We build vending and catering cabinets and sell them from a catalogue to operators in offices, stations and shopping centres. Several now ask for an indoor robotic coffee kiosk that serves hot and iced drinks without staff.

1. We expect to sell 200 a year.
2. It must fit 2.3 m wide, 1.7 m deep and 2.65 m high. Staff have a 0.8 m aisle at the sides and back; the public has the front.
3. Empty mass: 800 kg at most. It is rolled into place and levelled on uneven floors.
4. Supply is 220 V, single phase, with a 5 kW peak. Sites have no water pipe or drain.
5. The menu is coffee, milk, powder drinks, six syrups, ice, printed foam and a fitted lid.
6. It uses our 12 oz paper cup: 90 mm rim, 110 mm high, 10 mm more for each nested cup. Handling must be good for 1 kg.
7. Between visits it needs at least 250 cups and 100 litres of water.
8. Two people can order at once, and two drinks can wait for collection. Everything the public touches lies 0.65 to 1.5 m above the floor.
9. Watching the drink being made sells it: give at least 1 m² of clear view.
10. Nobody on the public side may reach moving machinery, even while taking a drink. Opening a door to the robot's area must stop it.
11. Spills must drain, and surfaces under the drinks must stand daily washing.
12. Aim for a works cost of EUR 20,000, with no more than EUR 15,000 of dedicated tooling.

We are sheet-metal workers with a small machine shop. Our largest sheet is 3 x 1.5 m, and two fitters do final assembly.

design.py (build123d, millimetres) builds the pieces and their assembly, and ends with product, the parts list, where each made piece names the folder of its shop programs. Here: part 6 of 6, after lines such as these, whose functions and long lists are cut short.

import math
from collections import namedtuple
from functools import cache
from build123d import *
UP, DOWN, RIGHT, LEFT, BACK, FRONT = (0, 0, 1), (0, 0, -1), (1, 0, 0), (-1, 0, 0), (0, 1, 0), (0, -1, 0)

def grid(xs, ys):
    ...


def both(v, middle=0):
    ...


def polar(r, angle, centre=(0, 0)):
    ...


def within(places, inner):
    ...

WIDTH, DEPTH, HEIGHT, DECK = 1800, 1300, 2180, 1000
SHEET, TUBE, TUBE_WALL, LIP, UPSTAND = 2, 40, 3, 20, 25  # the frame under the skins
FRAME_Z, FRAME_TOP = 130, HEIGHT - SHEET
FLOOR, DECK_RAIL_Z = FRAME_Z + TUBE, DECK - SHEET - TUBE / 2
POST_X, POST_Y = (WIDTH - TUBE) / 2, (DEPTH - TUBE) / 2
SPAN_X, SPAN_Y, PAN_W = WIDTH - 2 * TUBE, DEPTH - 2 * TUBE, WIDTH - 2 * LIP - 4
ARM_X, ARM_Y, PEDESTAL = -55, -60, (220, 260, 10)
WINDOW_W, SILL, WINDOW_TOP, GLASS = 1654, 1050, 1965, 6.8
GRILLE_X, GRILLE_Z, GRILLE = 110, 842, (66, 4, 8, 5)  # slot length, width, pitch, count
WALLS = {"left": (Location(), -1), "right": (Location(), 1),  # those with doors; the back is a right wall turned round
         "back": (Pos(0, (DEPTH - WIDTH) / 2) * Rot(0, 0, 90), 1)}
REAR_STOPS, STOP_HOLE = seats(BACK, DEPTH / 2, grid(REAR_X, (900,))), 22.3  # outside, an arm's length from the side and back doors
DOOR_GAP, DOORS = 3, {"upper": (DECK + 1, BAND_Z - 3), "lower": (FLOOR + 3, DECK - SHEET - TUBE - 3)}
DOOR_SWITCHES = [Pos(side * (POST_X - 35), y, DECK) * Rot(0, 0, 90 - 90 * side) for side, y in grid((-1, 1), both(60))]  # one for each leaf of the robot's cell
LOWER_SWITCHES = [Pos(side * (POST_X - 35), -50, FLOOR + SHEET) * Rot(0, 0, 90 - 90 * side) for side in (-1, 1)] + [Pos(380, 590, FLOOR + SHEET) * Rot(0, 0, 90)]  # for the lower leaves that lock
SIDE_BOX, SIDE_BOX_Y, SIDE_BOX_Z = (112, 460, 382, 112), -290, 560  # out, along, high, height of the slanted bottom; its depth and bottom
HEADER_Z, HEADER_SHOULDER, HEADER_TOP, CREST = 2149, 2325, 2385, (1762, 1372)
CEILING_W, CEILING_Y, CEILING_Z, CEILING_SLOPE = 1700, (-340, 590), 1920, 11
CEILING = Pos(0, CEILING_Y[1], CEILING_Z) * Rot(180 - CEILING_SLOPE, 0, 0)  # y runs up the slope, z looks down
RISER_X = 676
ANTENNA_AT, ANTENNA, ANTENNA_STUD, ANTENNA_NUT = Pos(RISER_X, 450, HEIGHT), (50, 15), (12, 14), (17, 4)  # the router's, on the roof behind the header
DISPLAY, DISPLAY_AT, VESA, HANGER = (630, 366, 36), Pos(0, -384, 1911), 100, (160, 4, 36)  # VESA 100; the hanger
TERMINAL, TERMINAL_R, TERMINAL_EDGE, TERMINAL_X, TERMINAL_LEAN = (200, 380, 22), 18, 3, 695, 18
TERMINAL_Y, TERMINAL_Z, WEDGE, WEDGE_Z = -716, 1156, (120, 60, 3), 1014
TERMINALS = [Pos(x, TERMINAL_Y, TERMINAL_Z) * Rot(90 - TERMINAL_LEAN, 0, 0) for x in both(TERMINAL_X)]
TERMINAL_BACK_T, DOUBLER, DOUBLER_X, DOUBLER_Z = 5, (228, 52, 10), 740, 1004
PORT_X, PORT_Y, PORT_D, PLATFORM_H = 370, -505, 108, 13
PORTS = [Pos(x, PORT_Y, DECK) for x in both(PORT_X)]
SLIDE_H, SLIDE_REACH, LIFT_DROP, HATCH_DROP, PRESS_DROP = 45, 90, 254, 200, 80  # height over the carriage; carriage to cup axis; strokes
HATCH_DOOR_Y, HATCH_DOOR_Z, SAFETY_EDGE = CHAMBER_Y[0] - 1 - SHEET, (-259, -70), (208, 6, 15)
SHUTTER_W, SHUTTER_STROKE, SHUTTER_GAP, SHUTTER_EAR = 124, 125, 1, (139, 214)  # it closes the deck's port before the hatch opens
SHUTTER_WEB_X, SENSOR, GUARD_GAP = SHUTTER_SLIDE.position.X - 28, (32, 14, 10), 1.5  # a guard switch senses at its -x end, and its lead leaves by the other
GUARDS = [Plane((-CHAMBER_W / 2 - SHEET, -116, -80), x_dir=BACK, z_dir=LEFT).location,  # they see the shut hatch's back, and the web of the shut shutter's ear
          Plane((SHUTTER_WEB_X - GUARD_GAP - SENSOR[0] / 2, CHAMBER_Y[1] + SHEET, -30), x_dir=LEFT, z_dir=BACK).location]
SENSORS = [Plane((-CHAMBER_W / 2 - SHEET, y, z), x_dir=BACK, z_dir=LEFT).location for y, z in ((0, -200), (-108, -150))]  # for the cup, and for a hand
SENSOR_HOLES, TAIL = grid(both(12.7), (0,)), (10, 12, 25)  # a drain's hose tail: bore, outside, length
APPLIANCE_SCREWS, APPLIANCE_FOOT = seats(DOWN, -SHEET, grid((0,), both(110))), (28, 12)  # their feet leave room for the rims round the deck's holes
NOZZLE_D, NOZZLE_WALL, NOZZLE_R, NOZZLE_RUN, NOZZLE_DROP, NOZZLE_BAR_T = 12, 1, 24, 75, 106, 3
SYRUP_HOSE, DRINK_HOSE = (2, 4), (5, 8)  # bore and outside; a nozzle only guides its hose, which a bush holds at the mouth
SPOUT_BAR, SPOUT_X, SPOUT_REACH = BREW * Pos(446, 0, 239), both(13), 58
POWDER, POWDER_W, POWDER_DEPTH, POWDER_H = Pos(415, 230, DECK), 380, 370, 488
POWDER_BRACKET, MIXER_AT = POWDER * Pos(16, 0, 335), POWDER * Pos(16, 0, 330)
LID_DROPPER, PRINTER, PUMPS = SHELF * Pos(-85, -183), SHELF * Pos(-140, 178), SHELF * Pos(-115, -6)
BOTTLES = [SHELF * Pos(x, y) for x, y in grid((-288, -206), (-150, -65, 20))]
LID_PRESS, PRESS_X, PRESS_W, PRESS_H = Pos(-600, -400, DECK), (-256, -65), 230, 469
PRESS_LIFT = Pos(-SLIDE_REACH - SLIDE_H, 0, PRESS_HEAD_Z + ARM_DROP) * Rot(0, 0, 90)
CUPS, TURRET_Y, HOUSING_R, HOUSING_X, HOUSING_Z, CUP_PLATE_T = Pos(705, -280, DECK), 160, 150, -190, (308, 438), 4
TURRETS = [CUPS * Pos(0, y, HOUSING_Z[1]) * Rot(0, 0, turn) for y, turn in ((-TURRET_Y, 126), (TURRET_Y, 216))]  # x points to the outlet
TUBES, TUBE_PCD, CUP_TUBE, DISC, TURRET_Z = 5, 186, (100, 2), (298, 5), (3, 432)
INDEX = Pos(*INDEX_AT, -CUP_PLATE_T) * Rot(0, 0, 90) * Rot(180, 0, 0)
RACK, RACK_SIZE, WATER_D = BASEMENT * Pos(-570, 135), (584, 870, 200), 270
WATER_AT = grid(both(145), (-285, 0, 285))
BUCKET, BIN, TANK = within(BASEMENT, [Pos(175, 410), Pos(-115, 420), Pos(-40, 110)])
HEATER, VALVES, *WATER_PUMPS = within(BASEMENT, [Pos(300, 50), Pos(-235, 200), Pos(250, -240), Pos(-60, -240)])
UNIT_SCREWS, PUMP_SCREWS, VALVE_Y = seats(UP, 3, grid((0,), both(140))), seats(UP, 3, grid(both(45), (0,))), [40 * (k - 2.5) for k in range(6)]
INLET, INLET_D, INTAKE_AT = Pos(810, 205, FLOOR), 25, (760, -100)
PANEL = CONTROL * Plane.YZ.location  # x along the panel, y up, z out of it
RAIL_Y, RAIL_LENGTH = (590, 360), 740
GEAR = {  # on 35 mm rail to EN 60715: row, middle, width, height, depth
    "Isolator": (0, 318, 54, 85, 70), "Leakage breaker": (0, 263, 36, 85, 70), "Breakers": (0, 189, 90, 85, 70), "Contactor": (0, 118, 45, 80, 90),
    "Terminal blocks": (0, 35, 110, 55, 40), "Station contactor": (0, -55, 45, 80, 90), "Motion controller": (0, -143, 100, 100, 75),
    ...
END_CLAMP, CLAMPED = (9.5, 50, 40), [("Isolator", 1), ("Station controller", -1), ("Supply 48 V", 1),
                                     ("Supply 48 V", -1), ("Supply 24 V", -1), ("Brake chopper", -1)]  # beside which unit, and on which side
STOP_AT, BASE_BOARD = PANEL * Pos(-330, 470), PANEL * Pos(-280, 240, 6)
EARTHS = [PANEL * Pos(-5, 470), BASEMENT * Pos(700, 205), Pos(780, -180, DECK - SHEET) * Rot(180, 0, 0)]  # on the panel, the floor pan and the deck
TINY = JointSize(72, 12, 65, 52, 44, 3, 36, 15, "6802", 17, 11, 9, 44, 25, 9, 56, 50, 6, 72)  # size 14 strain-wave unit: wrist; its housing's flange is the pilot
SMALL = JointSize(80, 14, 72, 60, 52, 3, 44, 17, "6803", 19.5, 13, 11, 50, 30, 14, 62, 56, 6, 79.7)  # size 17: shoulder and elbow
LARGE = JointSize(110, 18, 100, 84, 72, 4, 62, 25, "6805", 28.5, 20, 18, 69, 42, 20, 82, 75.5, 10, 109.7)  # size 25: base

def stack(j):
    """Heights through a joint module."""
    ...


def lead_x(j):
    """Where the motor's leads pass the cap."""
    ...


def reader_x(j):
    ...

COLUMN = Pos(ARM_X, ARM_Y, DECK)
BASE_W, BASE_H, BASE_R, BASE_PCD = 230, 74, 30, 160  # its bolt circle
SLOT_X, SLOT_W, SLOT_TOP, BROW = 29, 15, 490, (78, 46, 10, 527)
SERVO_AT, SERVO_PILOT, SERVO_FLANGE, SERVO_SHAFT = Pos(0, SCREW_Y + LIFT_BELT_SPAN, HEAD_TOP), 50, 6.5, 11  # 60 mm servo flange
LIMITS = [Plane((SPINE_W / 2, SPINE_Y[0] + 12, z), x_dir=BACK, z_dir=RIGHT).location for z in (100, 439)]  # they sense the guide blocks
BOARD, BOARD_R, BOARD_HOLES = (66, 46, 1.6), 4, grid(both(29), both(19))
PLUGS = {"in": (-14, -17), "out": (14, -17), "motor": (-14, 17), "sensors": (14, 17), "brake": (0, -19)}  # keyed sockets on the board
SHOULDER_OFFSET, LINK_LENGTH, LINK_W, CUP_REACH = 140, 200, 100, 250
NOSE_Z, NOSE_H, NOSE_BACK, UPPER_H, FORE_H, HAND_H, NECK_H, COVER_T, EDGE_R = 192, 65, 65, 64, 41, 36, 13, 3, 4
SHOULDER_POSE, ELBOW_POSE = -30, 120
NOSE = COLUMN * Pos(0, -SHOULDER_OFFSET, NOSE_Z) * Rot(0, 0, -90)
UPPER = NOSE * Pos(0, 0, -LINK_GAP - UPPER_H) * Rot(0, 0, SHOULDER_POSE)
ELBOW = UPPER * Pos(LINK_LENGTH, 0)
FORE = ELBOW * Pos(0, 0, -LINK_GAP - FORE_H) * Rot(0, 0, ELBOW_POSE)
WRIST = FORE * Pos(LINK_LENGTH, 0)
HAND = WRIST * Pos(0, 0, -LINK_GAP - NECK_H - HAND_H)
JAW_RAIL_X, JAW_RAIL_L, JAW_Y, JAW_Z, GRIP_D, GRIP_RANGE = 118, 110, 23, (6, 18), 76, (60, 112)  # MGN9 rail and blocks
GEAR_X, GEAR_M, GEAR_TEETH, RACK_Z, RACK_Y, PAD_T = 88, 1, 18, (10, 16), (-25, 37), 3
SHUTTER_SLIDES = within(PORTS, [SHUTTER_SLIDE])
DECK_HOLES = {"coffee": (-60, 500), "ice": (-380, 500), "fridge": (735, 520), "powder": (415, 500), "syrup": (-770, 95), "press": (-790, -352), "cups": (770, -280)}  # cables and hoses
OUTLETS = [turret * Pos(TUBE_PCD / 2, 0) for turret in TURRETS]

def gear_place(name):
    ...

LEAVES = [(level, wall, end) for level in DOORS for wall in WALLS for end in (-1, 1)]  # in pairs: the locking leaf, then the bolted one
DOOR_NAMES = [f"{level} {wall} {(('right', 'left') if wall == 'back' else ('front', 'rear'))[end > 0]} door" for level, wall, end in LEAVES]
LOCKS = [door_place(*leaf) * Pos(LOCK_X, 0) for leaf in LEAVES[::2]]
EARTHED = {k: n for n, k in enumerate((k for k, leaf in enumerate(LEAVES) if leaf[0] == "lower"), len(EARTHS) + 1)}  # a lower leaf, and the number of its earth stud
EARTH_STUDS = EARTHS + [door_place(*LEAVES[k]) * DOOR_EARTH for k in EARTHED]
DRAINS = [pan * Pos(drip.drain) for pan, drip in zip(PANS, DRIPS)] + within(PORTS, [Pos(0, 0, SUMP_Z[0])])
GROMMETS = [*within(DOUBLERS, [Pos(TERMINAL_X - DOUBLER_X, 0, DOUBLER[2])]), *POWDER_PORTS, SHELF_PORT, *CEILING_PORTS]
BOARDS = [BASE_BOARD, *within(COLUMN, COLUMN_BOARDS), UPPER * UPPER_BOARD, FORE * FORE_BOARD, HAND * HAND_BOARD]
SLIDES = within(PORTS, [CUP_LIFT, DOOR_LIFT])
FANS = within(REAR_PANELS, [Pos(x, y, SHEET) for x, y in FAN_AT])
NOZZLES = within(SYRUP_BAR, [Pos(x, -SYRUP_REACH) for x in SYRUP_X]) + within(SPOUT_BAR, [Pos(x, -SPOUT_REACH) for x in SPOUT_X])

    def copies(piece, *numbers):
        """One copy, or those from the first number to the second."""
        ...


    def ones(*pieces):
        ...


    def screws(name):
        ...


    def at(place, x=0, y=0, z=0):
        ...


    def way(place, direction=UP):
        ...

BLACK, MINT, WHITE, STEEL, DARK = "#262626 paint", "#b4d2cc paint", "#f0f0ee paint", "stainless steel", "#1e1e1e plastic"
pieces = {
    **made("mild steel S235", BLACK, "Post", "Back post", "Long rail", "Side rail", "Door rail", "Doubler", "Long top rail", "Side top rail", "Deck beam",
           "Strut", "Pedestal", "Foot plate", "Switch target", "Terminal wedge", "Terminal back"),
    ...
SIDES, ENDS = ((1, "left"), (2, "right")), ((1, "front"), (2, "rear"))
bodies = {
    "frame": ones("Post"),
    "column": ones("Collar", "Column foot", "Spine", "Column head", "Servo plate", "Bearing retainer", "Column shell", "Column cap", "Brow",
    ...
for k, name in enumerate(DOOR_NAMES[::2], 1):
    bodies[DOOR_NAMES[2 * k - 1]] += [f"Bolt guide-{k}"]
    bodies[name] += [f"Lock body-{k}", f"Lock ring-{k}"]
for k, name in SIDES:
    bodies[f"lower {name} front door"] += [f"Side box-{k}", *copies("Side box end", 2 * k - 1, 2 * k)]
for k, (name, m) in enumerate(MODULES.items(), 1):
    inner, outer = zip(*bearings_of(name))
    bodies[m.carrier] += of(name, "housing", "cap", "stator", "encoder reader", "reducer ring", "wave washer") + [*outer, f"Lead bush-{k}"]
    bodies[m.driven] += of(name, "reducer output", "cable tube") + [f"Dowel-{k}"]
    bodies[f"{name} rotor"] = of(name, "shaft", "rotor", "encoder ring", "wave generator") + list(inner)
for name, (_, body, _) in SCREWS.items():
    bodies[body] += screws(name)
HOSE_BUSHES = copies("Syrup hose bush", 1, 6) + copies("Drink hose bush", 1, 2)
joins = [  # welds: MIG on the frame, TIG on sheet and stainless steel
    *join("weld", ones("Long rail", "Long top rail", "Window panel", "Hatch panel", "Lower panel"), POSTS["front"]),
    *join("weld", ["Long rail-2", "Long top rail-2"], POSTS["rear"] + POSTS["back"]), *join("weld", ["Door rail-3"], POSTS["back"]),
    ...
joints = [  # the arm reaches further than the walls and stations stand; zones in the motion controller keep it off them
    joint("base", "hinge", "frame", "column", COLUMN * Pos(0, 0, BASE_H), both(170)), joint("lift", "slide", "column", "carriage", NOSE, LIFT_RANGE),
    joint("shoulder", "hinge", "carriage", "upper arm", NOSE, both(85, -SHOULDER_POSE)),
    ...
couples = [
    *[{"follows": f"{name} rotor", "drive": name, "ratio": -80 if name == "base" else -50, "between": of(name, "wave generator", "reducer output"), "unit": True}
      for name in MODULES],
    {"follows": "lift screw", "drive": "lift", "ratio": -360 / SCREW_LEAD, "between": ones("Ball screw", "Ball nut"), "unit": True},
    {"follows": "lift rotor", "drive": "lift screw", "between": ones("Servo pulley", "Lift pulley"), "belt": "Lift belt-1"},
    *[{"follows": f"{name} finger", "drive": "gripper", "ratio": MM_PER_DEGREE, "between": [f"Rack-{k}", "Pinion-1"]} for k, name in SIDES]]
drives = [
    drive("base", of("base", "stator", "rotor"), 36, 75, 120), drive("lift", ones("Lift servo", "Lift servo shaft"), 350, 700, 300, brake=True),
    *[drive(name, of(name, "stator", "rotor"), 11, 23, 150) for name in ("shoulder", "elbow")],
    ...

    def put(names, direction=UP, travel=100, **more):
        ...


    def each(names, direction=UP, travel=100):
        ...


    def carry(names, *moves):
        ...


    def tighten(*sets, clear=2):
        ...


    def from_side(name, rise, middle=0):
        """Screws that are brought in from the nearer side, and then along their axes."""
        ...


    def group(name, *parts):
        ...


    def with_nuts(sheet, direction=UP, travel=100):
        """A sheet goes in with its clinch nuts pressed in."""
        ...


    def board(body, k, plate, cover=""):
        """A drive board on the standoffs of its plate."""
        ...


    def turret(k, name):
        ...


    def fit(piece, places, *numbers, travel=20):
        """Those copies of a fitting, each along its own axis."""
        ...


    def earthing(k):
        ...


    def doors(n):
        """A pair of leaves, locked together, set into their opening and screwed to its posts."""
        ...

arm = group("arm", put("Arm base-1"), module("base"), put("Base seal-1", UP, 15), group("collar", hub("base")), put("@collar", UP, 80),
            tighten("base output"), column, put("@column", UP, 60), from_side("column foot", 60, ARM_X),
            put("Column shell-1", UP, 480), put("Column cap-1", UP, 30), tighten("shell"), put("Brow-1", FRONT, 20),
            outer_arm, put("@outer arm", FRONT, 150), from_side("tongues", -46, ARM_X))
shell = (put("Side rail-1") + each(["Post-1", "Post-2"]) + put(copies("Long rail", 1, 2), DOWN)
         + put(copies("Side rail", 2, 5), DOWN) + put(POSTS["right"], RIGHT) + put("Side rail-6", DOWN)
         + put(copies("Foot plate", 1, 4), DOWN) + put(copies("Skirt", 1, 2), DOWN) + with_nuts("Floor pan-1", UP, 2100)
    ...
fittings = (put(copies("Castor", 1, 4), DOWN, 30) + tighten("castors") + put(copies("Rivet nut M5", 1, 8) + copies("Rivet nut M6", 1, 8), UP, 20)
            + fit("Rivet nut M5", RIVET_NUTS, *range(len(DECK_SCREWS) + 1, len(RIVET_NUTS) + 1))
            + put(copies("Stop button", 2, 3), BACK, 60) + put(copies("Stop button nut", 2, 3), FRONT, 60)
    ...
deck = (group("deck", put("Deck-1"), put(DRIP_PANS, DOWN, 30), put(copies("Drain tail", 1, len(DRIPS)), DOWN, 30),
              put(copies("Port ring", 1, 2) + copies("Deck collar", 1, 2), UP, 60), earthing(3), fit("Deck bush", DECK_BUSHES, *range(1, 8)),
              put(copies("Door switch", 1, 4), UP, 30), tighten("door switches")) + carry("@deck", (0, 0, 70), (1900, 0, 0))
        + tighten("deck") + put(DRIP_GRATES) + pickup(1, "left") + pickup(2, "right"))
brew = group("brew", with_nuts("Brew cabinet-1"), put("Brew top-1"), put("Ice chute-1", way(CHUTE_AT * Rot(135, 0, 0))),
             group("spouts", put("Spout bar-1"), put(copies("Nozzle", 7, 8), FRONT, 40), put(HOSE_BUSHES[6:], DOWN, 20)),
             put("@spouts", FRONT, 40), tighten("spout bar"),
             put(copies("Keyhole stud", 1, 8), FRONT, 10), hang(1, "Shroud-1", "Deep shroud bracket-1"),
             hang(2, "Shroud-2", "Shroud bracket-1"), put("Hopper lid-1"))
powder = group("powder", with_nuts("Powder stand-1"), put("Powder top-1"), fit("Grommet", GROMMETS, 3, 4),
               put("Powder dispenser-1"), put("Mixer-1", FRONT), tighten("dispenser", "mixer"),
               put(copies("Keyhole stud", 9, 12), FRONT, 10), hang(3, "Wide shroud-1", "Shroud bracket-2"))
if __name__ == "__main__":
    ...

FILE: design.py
    syrup = group("syrup", with_nuts("Syrup cabinet-1"), put("Syrup end-1", FRONT), put("Syrup end-2", BACK), with_nuts("Syrup stand-1", DOWN),
                  group("nozzles", put("Syrup bar-1"), put(copies("Nozzle", 1, 6), RIGHT, 70), put(HOSE_BUSHES[:6], DOWN, 20)), put("@nozzles", RIGHT, 70),
                  tighten("syrup bar"), fit("Grommet", GROMMETS, 5), carry("Foam printer-1", (0, 0, 85), (-340, 0, 0)),
                  put(ones("Lid dropper", "Syrup pumps"), LEFT, 340), tighten("shelf"), put("Lid tube-1", UP, 350), put("Dust cap-1", UP, 20),
                  put(copies("Syrup bottle", 4, 6), LEFT, 200), put(copies("Syrup bottle", 1, 3), LEFT))
    press = group("lid press", with_nuts("Press body-1"), put("Press bulkhead-1", LEFT, 150), with_nuts("Press face-1", RIGHT),
                  put(copies("Press block", 1, 2), RIGHT), put(copies("Press block top", 1, 2), RIGHT, 160),
                  put(ones("Short slide", "Short slide carriage"), DOWN, 420), tighten("press slide"), put("Cup rest-1", RIGHT, 160), tighten("cup rest"),
                  group("press head", put("Slide arm-3"), put("Press head-1", DOWN, 20), tighten("press head")),
                  put("@press head", RIGHT, 180), tighten("press arm"))
    cups = group("cups", put("Cup plate-1"), with_nuts("Cup stand-1", DOWN, 440), put("Cup housing skirt-1", DOWN, 440), put("Cup housing face-1", LEFT),
                 *[put([f"Turret gearmotor-{k}", f"Turret gearmotor shaft-{k}"], DOWN, 480) for k in (1, 2)],
                 put(copies("Cup dropper", 1, 2), DOWN, 440), carry(copies("Index switch", 1, 2), (0, 0, -150), (-400, 0, 0)),
                 tighten("cup plate", "index switches"), put(copies("Glide", 1, 6), UP, 10), turret(1, "front"), turret(2, "rear"))
    stations = (arm + put("@arm", UP, 1250) + carry(screws("arm base"), (0, 0, -100), (0, 200, 0), (-1000, 0, 0))
                + put("Milk fridge-1", UP, 1250) + brew + powder + syrup + press + cups
                + each(["@brew", "@powder", "@syrup", "@lid press", "@cups"], UP, 1250) + from_side("stands", -420)
                + carry(ones("Coffee machine", "Ice maker"), (0, 8, 0), (0, 0, UPSTAND + 1), (0, 700, 0)) + from_side("appliances", -100))  # through the back doors' opening
    control = group("control", board("frame", 1, "Control panel-1"), put(copies("Top-hat rail", 1, 2), RIGHT, 30),
                    tighten("rails"), put("Stop button-1", RIGHT, 60), put("Stop button nut-1", LEFT, 60),
                    earthing(1), put(copies("End clamp", 1, len(CLAMPED)), BACK, RAIL_LENGTH + 20), put(ones(*GEAR), RIGHT, 30))
    basement = (carry(ones("Valve bank"), (0, 0, 40), (-800, 0, 0)) + carry(ones("Transfer tank") + ["Water pump-2"], (0, 0, 40), (1100, 0, 0))
                + carry(ones("Filter and heater", "Water pump"), (0, 0, 60), (800, 0, 0))
                + tighten("water units", clear=420)
                + control + carry("@control", (0, 0, 60), (500, 0, 0)) + tighten("control panel")
                + carry(ones("Grounds bin", "Waste bucket"), (0, 0, 40), (0, 500, 0)) + carry("Water rack-1", (0, 0, 30), (-700, 0, 0)) + tighten("rack", clear=60)
                + carry(copies("Water container", 4, 6), (0, 0, 210), (-700, 0, 0)) + carry(copies("Water container", 1, 3), (0, 0, 210), (-400, 0, 0)))
    roof = group("roof", put("Roof-1"), put(copies("Long cornice", 1, 2), DOWN), put(copies("Long cornice", 3, 4)), put(copies("Side cornice", 1, 2), DOWN),
                 put("Header-1", FRONT, 150), put("Header-2", BACK, 150), put(copies("Header side", 1, 2), UP, 200),
                 put("Antenna-1", UP, 30), put("Antenna nut-1", DOWN, 30),
                 with_nuts("Ceiling-1", DOWN), fit("Grommet", GROMMETS, 6, 7), with_nuts("Display hanger-1", DOWN), tighten("ceiling"),
                 each(ones("Ceiling light", "Diffuser"), way(CEILING)), tighten("light"), put("Menu display-1", DOWN, 400), tighten("display"))
    order = shell + fittings + deck + stations + basement + roof + put("@roof", UP, 500) + tighten("roof") + sum([doors(n) for n in range(1, len(LOCKS) + 1)], [])

    def cable(d, *stops, finish="black rubber", bend=None):
        """Straight runs from point to point, with round corners; a body's name among the points says what carries those after it."""
        body, points, through = "frame", [], []
        for stop in stops:
            if isinstance(stop, str):
                body = stop
            else:
                points.append((body, Vector(*stop)))
        for k, (body, p) in enumerate(points):
            legs = [(b - a, share) for a, b, share in ((points[k - 1][1], p, 0.49 if k > 1 else 0.95),
                                                       (p, points[(k + 1) % len(points)][1], 0.49 if k < len(points) - 2 else 0.95))][k == 0:2 - (k == len(points) - 1)]
            turn = legs[0][0].get_angle(legs[-1][0])
            back = min((bend or 4 * d) * math.tan(math.radians(turn / 2)), *[share * leg.length for leg, share in legs])
            for sign, (leg, _) in zip((-1, 1), legs[:1 + (turn > 0.5)]):
                through.append([body, [round(v, 1) + 0 for v in p + leg.normalized() * sign * back], [round(v, 3) + 0 for v in leg.normalized()]])
        return {"d": d, "finish": finish, "through": through}

    def on(place, *points):
        return [at(place, *p) for p in points]

    def terminal(name, end, along=0, out=20, lead=30):
        """A screw terminal in the upper (1) or lower (-1) face of a unit on the rails, and a point straight off it."""
        return on(gear_place(name), *[(along, end * (GEAR[name][3] / 2 + off), out) for off in (0, lead)])

    def jumper(d, first, second, out=20, lead=30, along=(0, 0), finish="black rubber"):
        rows = GEAR[first][0], GEAR[second][0]
        ends = (-1, -1) if rows[0] == rows[1] else (2 * rows[0] - 1, 2 * rows[1] - 1)
        (a, a_off), (b, b_off) = terminal(first, ends[0], along[0], out, lead), terminal(second, ends[1], along[1], out, lead)
        level = min(a_off[2], b_off[2]) if rows[0] == rows[1] else max(a_off[2], b_off[2]) - 25
        return cable(d, a, (*a[:2], level), (*b[:2], level), b, finish=finish)

    def loom(name, lane, x, y, out=20):
        """From a unit's upper terminals up to the loom under the deck, along it, and across to x, y."""
        along, level = (lane % 12 - 5.5) * GEAR[name][2] / 13, LOOM_Z + 6 * (lane % 10)
        lead = terminal(name, 1, along, out)[:1] + (on(gear_place(name), (along, 95, out), (along, 155, 100)) if name in ("Computer", "Router") else [])  # out, to pass the upper row
        u, v, _ = lead[-1]
        return [*lead, (u, v, level), *[(u, y, level)] * (min(abs(x - u), abs(y - v)) > 30), (x, y, level)]

    def feed(d, name, lane, hole, shift, *rest, out=20):
        """A loom cable that rises through one of the deck's holes to the height of the first of the rest."""
        x, y = DECK_HOLES[hole][0] + shift[0], DECK_HOLES[hole][1] + shift[1]
        return cable(d, *loom(name, lane, x, y, out), (x, y, rest[0]), *rest[1:])

    def riser(d, name, lane, x, z, *rest, out=20):
        """A loom cable that runs up or down between the lining and a rear panel."""
        *start, corner = loom(name, lane, x, 550, out)
        return cable(d, *start, corner, (x, SPAN_Y / 2 + 10, corner[2]), (x, SPAN_Y / 2 + 10, z), *rest)

    def plug(k, name, lead=14):
        return on(BOARDS[k - 1], *[(*PLUGS[name], BOARD[2] + z) for z in (0, lead)])

    def base_lead(name, x, y, z, lane):
        """From the base's board to the base joint."""
        start, off = plug(1, name, 150 + 10 * lane)
        return [start, off, (*off[:2], LOOM_Z + 6 * lane), (off[0], -300, LOOM_Z + 6 * lane), (x, -300, LOOM_Z + 6 * lane), (x, y, LOOM_Z + 6 * lane), (x, y, z)]

    def lift_loop(d, name, side, lane, *rest):
        """From the shoulder's board, in a loop that hangs beside the spine, over the slider and through a slot into the nose."""
        start, off = plug(3, name, 24 + 5 * lane)
        x, top, z = side * (68 - 4 * lane), LOOP_Z + 5 * lane, NOSE_Z + 56 - 4 * lane
        fixed = cable(d, "column", start, off, *on(COLUMN, (side * 40, 30 + 3 * lane, top + 16), (x, 28, top + 16), (x, 28, top)))
        moving = cable(d, "carriage", *on(COLUMN, (x, -18, z - 20), (x, -18, z), (side * 67, -44, z),
                                          (side * 52, -56, z), (side * SLOT_X, -56, z), (side * SLOT_X, -92, z)), *rest)
        return {**fixed, "through": fixed["through"] + moving["through"]}

    def hose(d, *points, bend=None):
        return cable(d, *points, finish="#e8e8e0 rubber", bend=bend)

    def spout(d, nozzle, lead, *start):
        """A hose that runs on through its nozzle, to the mouth."""
        return hose(d, *start, *on(nozzle, (0, NOZZLE_RUN + lead), (0, 0), (0, 0, -NOZZLE_DROP)), bend=NOZZLE_R)

    def drain(k, d, *points):
        """A hose that falls into the waste bucket, at one of seven places round its mouth."""
        return hose(d, *points, *on(BUCKET, (*outfall(k), 418), (*outfall(k), 360)))

    def outfall(k):
        return polar(55, 360 * k / 7)

    def earth_wire(k, *points):
        return cable(4, *points, *on(EARTH_STUDS[k - 1], (0, 40, 3.4), (0, 16, 3.4)), finish="#4a9a3a rubber")

    def door_earth(k):
        """It hangs along the hinges' line, where the door's swing only twists it."""
        (_, wall, end), n = LEAVES[k], EARTHED[k]
        (place, side), lug = WALLS[wall], EARTH_STUDS[n - 1]
        x, y, z = at(place, side * (POST_X - 12), end * (SPAN_Y / 2 - 22), at(lug)[2])
        *start, corner = loom("Terminal blocks", (2 * n - 8) % 12, x, 540 if wall == "back" else -300 if end < 0 else 270, 10)
        return earth_wire(n, *start, corner, (x, y, corner[2]), (x, y, z + 280), DOOR_NAMES[k], at(lug, 0, 45, 30)[:2] + [z + 70], at(lug, 0, 50, 30))

    def stay(k):
        """A wire rope between weld-on eyes, of aluminium on the door and of steel on the frame, taut just before the door would meet its post; the eyes aren't drawn"""
        (level, wall, end), z = LEAVES[k], DOORS[LEAVES[k][0]][1] - SHEET
        (place, side), y = WALLS[wall], end * (SPAN_Y / 2 - STAY_AT)
        top = {"upper": FRAME_TOP - TUBE, "lower": DECK_RAIL_Z - TUBE / 2}[level]
        return cable(3, *on(place, *[(side * (POST_X - 14), y - end * 30, h) for h in (top, z - STAY_SAG)]),
                     DOOR_NAMES[k], *on(place, *[(side * (POST_X + 8), y, h) for h in (z - STAY_SAG, z)]), finish=STEEL)

    def guard_lead(lane, port, *rest, d=3):
        """From the safety relay to a switch on a pickup chamber; the rest, about its port, starts at the loom's height."""
        *start, corner = loom("Safety relay", lane, at(port, rest[0][0])[0], -335, 95)
        return cable(d, *start, corner, (*at(port, *rest[0])[:2], corner[2]), *on(port, *rest[1:]))

    def edge_lead(k, name):
        """It hangs in a loop beside the hatch door."""
        port, x, y, z = PORTS[k - 1], -SAFETY_EDGE[0] / 2, HATCH_DOOR_Y - 1, HATCH_DOOR_Z[1] + SAFETY_EDGE[2] / 2
        fixed, moving = guard_lead(7 + k, port, (x - 46, -70), (x - 46, -70, z - 80)), cable(3, f"{name} hatch", *on(port, (x - 26, y, z - 30), (x - 26, y, z), (x, y, z)))
        return {**fixed, "through": fixed["through"] + moving["through"]}

    STAY_AT, STAY_SAG = 150, 125
    LOOM_Z, LOOP_Z, JOINT = 890, 360, stack(SMALL)
    STATOR_END, READER_TOP, CROWN = JOINT.stator + SMALL.stator_h, JOINT.lid + 3, 58
    BUS_D, BUS_BEND, WRIST_CROWN, UNDER_APPLIANCE = 4, 12.5, FORE_H - 5.5, DECK + APPLIANCE_FOOT[1]
    # Rails. 220 V 23 A: floor outlet, gland, isolator, leakage breaker, breakers: 16 A coffee machine, 10 A heater, 6 A ice maker and fridge (by the terminal blocks), 10 A the three supplies.
    #   The priority relay beside them opens the heater's circuit while the coffee machine heats.
    #   Each mains cable has live, neutral and earth; the earth clamps bond the rail, and by a wire and stud each the panel, the welded frame, the deck and the lower doors.
    # Each low-voltage rail leaves its supply through fuse terminals.
    # 48 V 10 A, 15 A for 3 s (Supply 48 V, a slow 10 A fuse, the contactor; the brake chopper takes what the motors give back): the arm's bus, board to board.
    #   To its end it has two power cores of 0.75 mm2 and the motion controller's CAN pair of 0.34 mm2; from board 3 on they lie loose in a braid of 4. A 120 ohm plug in board 6's spare socket ends it.
    #   Board 1 base motor and encoder; 2 lift servo, its brake and its encoder by a cable each, and both limit switches; 3 shoulder, 4 elbow and 5 wrist motor and encoder; 6 gripper motor at half duty.
    #   The leads are crimped and tested on the bench, drawn through tubes and bushes with bare contacts, and these then clicked into their plugs.
    # 24 V 10 A (Supply 24 V): safety relay, motion controller and the station controller's logic; through the station contactor, the station controller's outputs, save those to the cup lifts. It has a channel each for the seven slides,
    #   four chamber sensors, two turret motors and their index switches, three droppers, printer, syrup pumps, powder dispenser, mixer, two water pumps, valve bank, hot water valve, two float switches and four fans.
    # The safety relay drops both contactors, and so sets the lift's brake, when one of the three stop buttons is pressed, one of the cell's four door leaves or of the three lower ones that lock is open, a hatch's safety edge is touched,
    #   or the guard switches of a port see neither its shutter nor its hatch shut.
    #   Its other two outputs feed the cup lifts' drives, each only while the contactors are held and its hatch is seen shut.
    # 12 V 16 A (Supply 12 V): router, computer, ceiling light and light strips; the computer's cables carry 12 V and data to the display, touch screens, code readers and loudspeakers.
    #   The router's coaxial leads run in one sleeve up to its antenna on the roof.
    # The cables are tied to the frame and in the links; ties and plugs aren't drawn
    cables = [
        cable(12, *on(INLET, (0, 0, -FLOOR), (0, 0, 480)), (*terminal("Isolator", -1)[0][:2], FLOOR + 450), terminal("Isolator", -1)[0]),
        *[jumper(8, first, second, out, 55, (10, -10)) for first, second, out in (("Isolator", "Leakage breaker", 48), ("Leakage breaker", "Breakers", 36))],
        jumper(8, "Breakers", "Terminal blocks", 12, 45, (-28, 40)),
        *[jumper(5, "Breakers", name, out, 50, (along, 0)) for name, out, along in (("Supply 48 V", 20, 20), ("Supply 24 V", 30, -30), ("Supply 12 V", 40, -20))],
        earth_wire(1, *terminal("Terminal blocks", -1, -40, 25, 20)),
        earth_wire(2, *terminal("Terminal blocks", -1, -20, 25, 20), at(PANEL, 15, 470, 170), at(PANEL, 15, 120, 170), at(EARTHS[1], 0, 70, 40)),
        earth_wire(3, *loom("Terminal blocks", 9, *at(EARTHS[2], 0, 70)[:2])[:-1], at(EARTHS[2], 0, 70, 40)), *[door_earth(k) for k in EARTHED],
        *[feed(d, "Terminal blocks", lane, hole, (0, 12), UNDER_APPLIANCE) for d, lane, hole in ((10, 1, "coffee"), (8, 3, "ice"), (8, 5, "fridge"))],
        cable(8, *loom("Terminal blocks", 7, *at(HEATER, 0, -40)[:2]), at(HEATER, 0, -40, 380)),
        *[jumper(5, name, "Fuses", out, lead, (0, along))
          for name, out, lead, along in (("Supply 48 V", 80, 50, 20), ("Supply 24 V", 65, 40, 8), ("Supply 12 V", 50, 30, -4))],
        jumper(5, "Fuses", "Contactor", 70, 60, (20, 15)), jumper(5, "Contactor", "Brake chopper", 60, 60, (5, 0)),
        jumper(3, "Safety relay", "Contactor", 55, along=(0, -12)), jumper(3, "Safety relay", "Station contactor", 70, 22, (12, -12)),
        jumper(3, "Safety relay", "Station controller", 36, 20, (-12, 10)),
        jumper(5, "Fuses", "Station contactor", 60, 68, (-12, 12)), jumper(5, "Station contactor", "Station controller", 25, 38, (0, -30)),
        *[jumper(4, "Fuses", name, out, lead, (along, 0))
          for name, out, lead, along in (("Safety relay", 84, 45, 12), ("Motion controller", 50, 52, 4), ("Station controller", 40, 60, -4))],
        *[jumper(4, "Fuses", name, out, 38, (-20, 0)) for name, out in (("Computer", 20), ("Router", 70))], jumper(4, "Computer", "Router", 35, along=(-50, 0)),
        *[jumper(4, "Computer", name, 30, lead, (along, 30)) for name, lead, along in (("Motion controller", 65, -30), ("Station controller", 72, -60))],
        cable(4, at(STOP_AT, z=-45), *on(PANEL, (-330, 470, -70), (-330, 730, -70), (GEAR["Safety relay"][1], 730, -70), (GEAR["Safety relay"][1], 730, 40)),
              terminal("Safety relay", 1, 0, 40)[0]),
        *[cable(4, *loom("Safety relay", 2 + k, x, y + math.copysign(130, y), 70), (x, y, LOOM_Z + 6 * (2 + k)), (x, y, z)) for k, (x, y, z) in enumerate(map(at, DOOR_SWITCHES))],
        *[cable(4, *loom("Safety relay", k, x, y - 100, 70), (x, y - 40, z), (x, y, z)) for k, (x, y, z) in enumerate(at(stop, z=-45) for stop in REAR_STOPS)],
        *[cable(4, *loom("Safety relay", lane, x, -300, 70), (x, -598, LOOM_Z + 6 * lane), (x, -598, z + 10), (x + out, -598, z + 10),
                (x + out, y - 40, z + 10), (x, y - 40, z + 10), (x, y - 16, z + 10))  # down beside the front posts and along the floor, clear of the water containers
          for lane, out, (x, y, z) in zip((7, 9), (-24, 24), map(at, LOWER_SWITCHES))],
        cable(4, *loom("Safety relay", 11, 600, 540, 70), (600, 590, LOOM_Z + 6), *[at(LOWER_SWITCHES[2], 0, -v, 10) for v in (220, 16)]),
        *[lead for k, name in SIDES for (x, y, z), (u, v, w) in [[at(guard, SENSOR[0] / 2, 0, SENSOR[2] / 2) for guard in GUARDS]] for lead in (
            guard_lead(3 + k, PORTS[k - 1], (x - 8, y + 50), (x, y + 20, z), (x, y, z)), guard_lead(k, PORTS[k - 1], (u - 20, v), (u - 20, v, w), (u, v, w)), edge_lead(k, name))],
        *[cable(d, *terminal(name, -1, along, out), *on(PANEL, (GEAR[name][1] + along, 500, 150), (-294, 460, 150), (-294, 223, 150)), plug(1, "in")[0])
          for d, name, along, out in ((6, "Contactor", -5, 35), (4, "Motion controller", -30, 40))],
        # the arm
        cable(4, *base_lead("motor", ARM_X + lead_x(LARGE), ARM_Y, DECK + BASE_H - stack(LARGE).stator - LARGE.stator_h, 0)),
        cable(3, *base_lead("sensors", ARM_X + reader_x(LARGE), ARM_Y, DECK + BASE_H - stack(LARGE).lid - 3, 1)),
        cable(6, *base_lead("out", ARM_X, ARM_Y, DECK + 5, 2), "column", *on(COLUMN, (0, 0, 118), (14, 40, 135), (14, 40, 183)), plug(2, "in")[0]),
        cable(5, "column", *plug(2, "out", 45), *plug(3, "in", 45)[::-1]),
        cable(6, "column", *plug(2, "motor", 55), at(COLUMN, 14, 64, 300), *on(COLUMN * SERVO_AT, (0, 0, -165), (0, 0, -132))),
        cable(4, "column", *plug(2, "sensors", 58), at(COLUMN, -14, 64, 300), *on(COLUMN * SERVO_AT, (-7, 0, -165), (-7, 0, -132))),
        cable(3, "column", *plug(2, "brake", 66), at(COLUMN, 0, 72, 300), *on(COLUMN * SERVO_AT, (0, 7, -165), (0, 7, -132))),

        *[cable(2.5, "column", *plug(2, "sensors", 36), *on(COLUMN, (44, 42, BOARDS[1].position.Z - DECK + 17), (62, 22, z), (62, 8, place.position.Z + 8)), at(COLUMN * place, 9, 8, 2.5))
          for place, z in zip(LIMITS, (160, 250))],
        lift_loop(3.5, "motor", 1, 0, *on(NOSE, (lead_x(SMALL), 0, CROWN - 2), (lead_x(SMALL), 0, STATOR_END))),
        lift_loop(2.5, "sensors", -1, 1, *on(NOSE, (-28, -10, 55), (0, -9, CROWN - 1), (reader_x(SMALL), 0, CROWN - 1), (reader_x(SMALL), 0, READER_TOP))),
        lift_loop(BUS_D, "out", -1, 0, *on(NOSE, (0, 0, CROWN + 1), (0, 0, 32)), "upper arm", at(UPPER, 0, 0, 35), *plug(4, "in", 25.4)[::-1]),
        cable(3.5, "upper arm", *plug(4, "motor", 44), *on(ELBOW, (-62, 4, 54), (lead_x(SMALL), 0, 54), (lead_x(SMALL), 0, STATOR_END))),
        cable(2.5, "upper arm", *plug(4, "sensors", 48), *on(ELBOW, (-62, 7, CROWN), (0, 7, CROWN), (reader_x(SMALL), 0, CROWN), (reader_x(SMALL), 0, READER_TOP))),
        cable(BUS_D, "upper arm", *plug(4, "out", 48), *on(ELBOW, (-62, -5, CROWN), (0, 0, CROWN), (0, 0, 40)), "forearm", at(FORE, 0, 0, 24), *plug(5, "in", 14.4)[::-1], bend=BUS_BEND),
        *[cable(2.5, "forearm", *plug(5, name, 18), *on(FORE, (40, 14 * side, 27.6), (110, 7 * side, WRIST_CROWN)),
                *on(WRIST, (x - 20, 7 * side, WRIST_CROWN), (x, 0, WRIST_CROWN), (x, 0, z - NECK_H)))
          for name, side, x, z in (("motor", -1, lead_x(TINY), stack(TINY).stator + TINY.stator_h), ("sensors", 1, reader_x(TINY), stack(TINY).lid + 3))],
        cable(BUS_D, "forearm", *plug(5, "out", 15), *on(FORE, (50, 8, 24.6), (110, 0, WRIST_CROWN)), *on(WRIST, (0, 0, WRIST_CROWN), (0, 0, 0)),
              "hand", at(HAND, 0, 0, 24), *plug(6, "in", 14.4)[::-1], bend=BUS_BEND),
        *[cable(2.5, "hand", *plug(6, name, 14.4), *on(HAND, (0, 12 * side, 24), (22, 5 + 2 * side, 22.2), (GEAR_X - 53, 5 + 2 * side, 22.2)))
          for name, side in (("motor", -1), ("sensors", 1))],
        # the stations
        *[cable(5, *loom("Station controller", k, x, -335), (x, -335, 520), (x, y, 520), (x, y, z))
          for k, (x, y, z) in enumerate(at(slide, 0, -21, -LIFT_DROP - 89) for slide in SLIDES)],
        *[cable(3, *loom("Station controller", lane, x - 20, -335, out), (x - 20, y, LOOM_Z + 6 * (lane % 10)), (x - 20, y, z + 40), (x, y, z + 25), (x, y, z + 7))
          for (lane, out), (x, y, z) in zip(((4, 20), (24, 45), (5, 20), (25, 45)), [at(p, z=5) for p in within(PORTS, SENSORS)])],
        *[cable(5, *loom("Station controller", 30 + k, x, y - 40, 45), (x, y + 45, LOOM_Z + 6 * k), (x, y + 45, z), (x, y, z))
          for k, (x, y, z) in enumerate(at(slide, 0, -21, -SHUTTER_STROKE - 89) for slide in SHUTTER_SLIDES)],
        *[feed(3, "Station controller", 32 + k, "cups", (0, 36 * k - 18), DECK + 380, (x, y, DECK + 380), (x, y, z), out=45)
          for k, (x, y, z) in enumerate(at(turret * INDEX, z=10) for turret in TURRETS)],
        feed(5, "Station controller", 6, "press", (0, 0), DECK + 120, *on(LID_PRESS * PRESS_LIFT, (0, -21, -243), (0, -21, -PRESS_DROP - 89))),
        *[feed(4, "Station controller", 7 + k, "cups", (10, 20 * k - 10), DECK + 270, *on(turret, (0, 0, -168), (0, 0, -118))) for k, turret in enumerate(TURRETS)],
        *[feed(3, "Station controller", 9 + k, "cups", (-10, 20 * k - 10), DECK + 340, (x + 55, y, DECK + 340), (x + 55, y, z - CUP_PLATE_T - 40))
          for k, (x, y, z) in enumerate(map(at, OUTLETS))],
        feed(4, "Station controller", 12, "syrup", (-5, 0), DECK + 400, at(PRINTER, -100, -70, 65), out=35),
        feed(4, "Station controller", 13, "syrup", (4, -4), DECK + 400, at(PUMPS, -42, 82, 65), out=35),
        feed(3, "Station controller", 14, "syrup", (1, 5), DECK + 670, *on(LID_DROPPER, (-76, 0, 335), (-76, 0, 20), (-63, 0, 20)), out=35),
        feed(4, "Station controller", 15, "powder", (0, 0), DECK + POWDER_H + SHEET, out=35),
        feed(4, "Station controller", 16, "powder", (12, -12), MIXER_AT.position.Z, at(MIXER_AT, -4), out=35),
        *[cable(4, *loom("Station controller", lane, *end[:2], 35 if lane < 24 else 45), end) for lane, end in (
            (17, at(WATER_PUMPS[0], 0, -60, 83)), (22, at(WATER_PUMPS[1], 0, -60, 83)), (23, at(VALVES, 35, VALVE_Y[0], 41)),
            (26, at(HEATER, -40, -80, 380)), (27, at(TANK, 40, -60, 200)))],
        cable(4, *loom("Station controller", 28, *at(BUCKET, 0, -99)[:2], 45), at(BUCKET, 0, -99, 400)),
        *[riser(3, "Station controller", 18 + k, x + math.copysign(80 + 8 * (k % 2), x), z, (x + math.copysign(60, x), y - 15, z), out=35) for k, (x, y, z) in enumerate(map(at, FANS))],
        # screens, lights and sound
        riser(5, "Fuses", 2, RISER_X - 5, FRAME_TOP - 60, *[(x, at(CEILING, 150, 120, -30)[1], FRAME_TOP - 60) for x in (RISER_X - 5, 150)],
              *on(CEILING, (150, 120, -30), (150, 120, 0)), out=60),
        riser(6, "Computer", 3, RISER_X + 5, FRAME_TOP - 60, (RISER_X + 5, 420, FRAME_TOP - 60), (150, CEILING_Y[0] + 60, FRAME_TOP - 40),
              (150, CEILING_Y[0] - 20, FRAME_TOP - 40), *on(DISPLAY_AT, (150, 24, 80), (150, 0, 80)), out=45),
        riser(5, "Router", 6, RISER_X, FRAME_TOP - 66, (*at(ANTENNA_AT)[:2], FRAME_TOP - 66), at(ANTENNA_AT, z=-ANTENNA_STUD[1]), out=45),
        *[cable(3, *loom("Fuses", 5 + k, x, -330, 60), (x, -620, LOOM_Z + 30 + 6 * k), (x, -620, SILL + 10), (x, SHEET + GLASS + 10 - DEPTH / 2, SILL + 10))
          for k, x in enumerate(both(WINDOW_W / 2 - 8))],
        *[cable(3.5, *loom("Computer", 4 + 2 * k + n, x + shift, -330, 45), (x + shift, -620, LOOM_Z + 6 * (4 + 2 * k + n)),
                (x + shift, -620, DOUBLER_Z), (x + shift, -DEPTH / 2 - 90, WEDGE_Z), *on(place, *[(shift, *p) for p in end]))
          for k, (x, place) in enumerate(zip(both(TERMINAL_X), TERMINALS)) for n, shift, end in ((0, -4, [(-144, 4), (-88, 4), (-78, 7)]), (1, 4, [(-144, 9)]))],
        *[cable(3, *loom("Computer", k, x, -330, 45), (x, -580, LOOM_Z + 6 * k), (x, -580, GRILLE_Z), (x, SHEET + 24 - DEPTH / 2, GRILLE_Z))
          for k, x in enumerate(both(GRILLE_X))],
        *[stay(k) for k in range(len(LEAVES))],
        # water: containers, valve bank, first pump, tank, second pump, filter and heater; then milk, syrup and waste
        *[hose(10, *on(RACK * Pos(*p), (0, 0, 10), (0, 0, 550 + 12 * (k < 3))), *on(VALVES, (0, y, 550 + 12 * (k < 3)), (0, y, 45)))
          for k, (p, y) in enumerate(zip(WATER_AT, VALVE_Y[::2] + VALVE_Y[1::2]))],
        hose(10, *on(VALVES, (0, -125, 30), (0, -210, 30)), *on(WATER_PUMPS[1], (-15, 230, 48), (-15, 85, 48))),
        hose(10, *on(WATER_PUMPS[1], (15, 85, 48), (15, 160, 48), (15, 160, 290)), *on(TANK, (-14, 0, 290), (-14, 0, 205))),
        hose(10, *on(TANK, (14, 0, 20), (14, 0, 290)), *on(WATER_PUMPS[0], (-15, 140, 290), (-15, 140, 48), (-15, 85, 48))),
        hose(10, at(WATER_PUMPS[0], 15, 85, 48), at(HEATER, -35, -120, 48)),
        *[hose(8, at(HEATER, x, 80, 330), at(HEATER, x, 80, 670 + 12 * k), (u, v - 12, FLOOR + 672 + 12 * k), (u, v - 12, UNDER_APPLIANCE))
          for k, (x, (u, v)) in enumerate(((-60, DECK_HOLES["coffee"]), (-36, DECK_HOLES["ice"])))],
        hose(8, *on(HEATER, (48, -10, 380), (48, -10, 660)), (403, 490, FLOOR + 662), (403, 490, MIXER_AT.position.Z - 6), at(MIXER_AT, 4, 0, -6)),
        hose(6, (*DECK_HOLES["fridge"], UNDER_APPLIANCE), (*DECK_HOLES["fridge"], LOOM_Z - 8),
             (DECK_HOLES["coffee"][0] + 16, 500, LOOM_Z - 8), (DECK_HOLES["coffee"][0] + 16, 500, UNDER_APPLIANCE)),
        *[spout(DRINK_HOSE[1], nozzle, 39) for nozzle in NOZZLES[6:]],
        *[hose(4, *on(bottle, (0, 0, 10), (0, 0, 305 + 5 * k)), *on(PUMPS, (-20, 35 * (k - 2.5), 305 + 5 * k), (-20, 35 * (k - 2.5), 130)))
          for k, bottle in enumerate(BOTTLES)],
        *[spout(SYRUP_HOSE[1], nozzle, 12, *on(PUMPS, (23, y, z), (35, y, z))) for nozzle, (y, z) in zip(NOZZLES, grid((-66, 0, 66), (50, 82)))],
        *[drain(k, TAIL[1], *on(pan, (0, 0, -TAIL[2]), (0, 0, -100)), at(BUCKET, *way_point), at(BUCKET, *outfall(k), 580))
          for k, pan, way_point in zip((4, 6, 3), DRAINS, ((-170, -170, 610), (10, -150, 640), (-190, -120, 630)))],
        *[drain(k, TAIL[1], *on(port, (0, 0, -TAIL[2]), (0, 0, -90), (shift, 90, -94)), at(BUCKET, x, -260, 424))
          for k, port, shift, x in ((5, DRAINS[3], 270, -140), (0, DRAINS[4], -210, -10))],
        *[drain(k, 10, (x - 14, y, UNDER_APPLIANCE), (x - 14, y, 815), at(BUCKET, -130, 110, 625), at(BUCKET, *outfall(k), 600))
          for k, (x, y) in ((2, DECK_HOLES["coffee"]), (1, DECK_HOLES["ice"]))],
        hose(8, *on(HEATER, (-70, 10, 380), (-70, 10, 470)), *on(BUCKET, (0, 0, 450), (0, 0, 360)))]  # from the heater's relief valve

    def reach(base, cup, heading):
        """The arm's angles that bring the cup's centre to a place on the deck, with the hand pointing along heading."""
        shoulder, wrist = polar(SHOULDER_OFFSET, base - 90, (ARM_X, ARM_Y)), polar(-CUP_REACH, heading, cup)
        bend = math.degrees(math.acos(math.dist(shoulder, wrist) / 2 / LINK_LENGTH))
        upper = math.degrees(math.atan2(wrist[1] - shoulder[1], wrist[0] - shoulder[0])) - bend
        angles = {"base": base, "shoulder": upper - base + 90 - SHOULDER_POSE, "elbow": 2 * bend - ELBOW_POSE, "wrist": heading - upper - 2 * bend}
        return {name: round((angle + 180) % 360 - 180, 1) for name, angle in angles.items()}

    def go(seconds, base, cup, heading, **more):
        return {"move": {**reach(base, cup, heading), **more}, "seconds": seconds}

    CUP_OUTLET, SPOUT, LIDS, PRESS_AT = (at(p)[:2] for p in (OUTLETS[0], SPOUT_BAR * Pos(0, -SPOUT_REACH), LID_DROPPER, LID_PRESS))
    show = [
        go(0.8, 45, (400, -330), -10, lift=215, **{"front turret": 360 / TUBES}), go(0.5, 62, CUP_OUTLET, -15), go(0.6, 45, (380, -250), 10, lift=40),
        go(0.6, 48, (200, 40), 90, lift=35), go(0.4, 50, SPOUT, 100), go(0.4, 48, (200, 40), 90),
        {"move": {"base": -80, "shoulder": 0, "elbow": 0, "wrist": 0, "lift": 150}, "seconds": 1.1},
        go(0.5, -80, (-450, -280), 195, lift=230), go(0.4, -90, LIDS, 185), go(0.5, -80, (-420, -300), 185, lift=80),
        go(0.3, -60, (-430, -400), 180), go(0.3, -70, PRESS_AT, 180),
        {"move": {"lift": 73, "lid press": -PRESS_DROP}, "seconds": 0.4}, {"move": {"lift": 80, "lid press": 0}, "seconds": 0.3}, go(0.3, -60, (-430, -400), 180),
        go(0.4, -50, (-PORT_X, PORT_Y), 215, lift=21), {"move": {"gripper": 110}, "seconds": 0.2},
        {"move": {"lift": 160, "left cup lift": -LIFT_DROP}, "seconds": 0.6}, {"move": {"left shutter": SHUTTER_STROKE}, "seconds": 0.4}, {"move": {"left hatch": -HATCH_DROP}, "seconds": 0.5}]

    product = {
        "name": "Robotic coffee kiosk", "yearly": 200, "pieces": pieces, "bodies": bodies, "joins": joins,
        "joints": joints, "couples": couples, "drives": drives, "cables": cables, "order": order,
        "tools": [{"on": "Hand-1", "at": at(HAND, CUP_REACH, 0, sum(JAW_Z) / 2), "payload_kg": 1}],
        "carries": [{"on": ["Floor pan-1"], "newtons": 1600}], "show": show,  # six full water containers, tank, bin and bucket
        "spec": {"size": [WIDTH + 2 * SIDE_BOX[0], None, HEADER_TOP], "grams": 800000, "volts": 220, "watts": 5000,
                 "mates": [["Display hanger-1", "VESA 100"], ["Arm base-1", f"PCD {BASE_PCD}"]],
                 "work": [{"drive": "gripper", "by": "motor", "out": "left finger", "travel": (GRIP_RANGE[1] - GRIP_RANGE[0]) / 2, "newtons": 15, "rated": 300}],
                 "flows": [{"of": drink, "bar": 1, "in": at(nozzle, 0, NOZZLE_RUN - 10), "out": at(nozzle, z=2 - NOZZLE_DROP), "bore": bore}
                           for drink, (bore, _), nozzle in zip(("syrup", "coffee", "milk"), (SYRUP_HOSE, DRINK_HOSE, DRINK_HOSE), NOZZLES[-3:])]}}
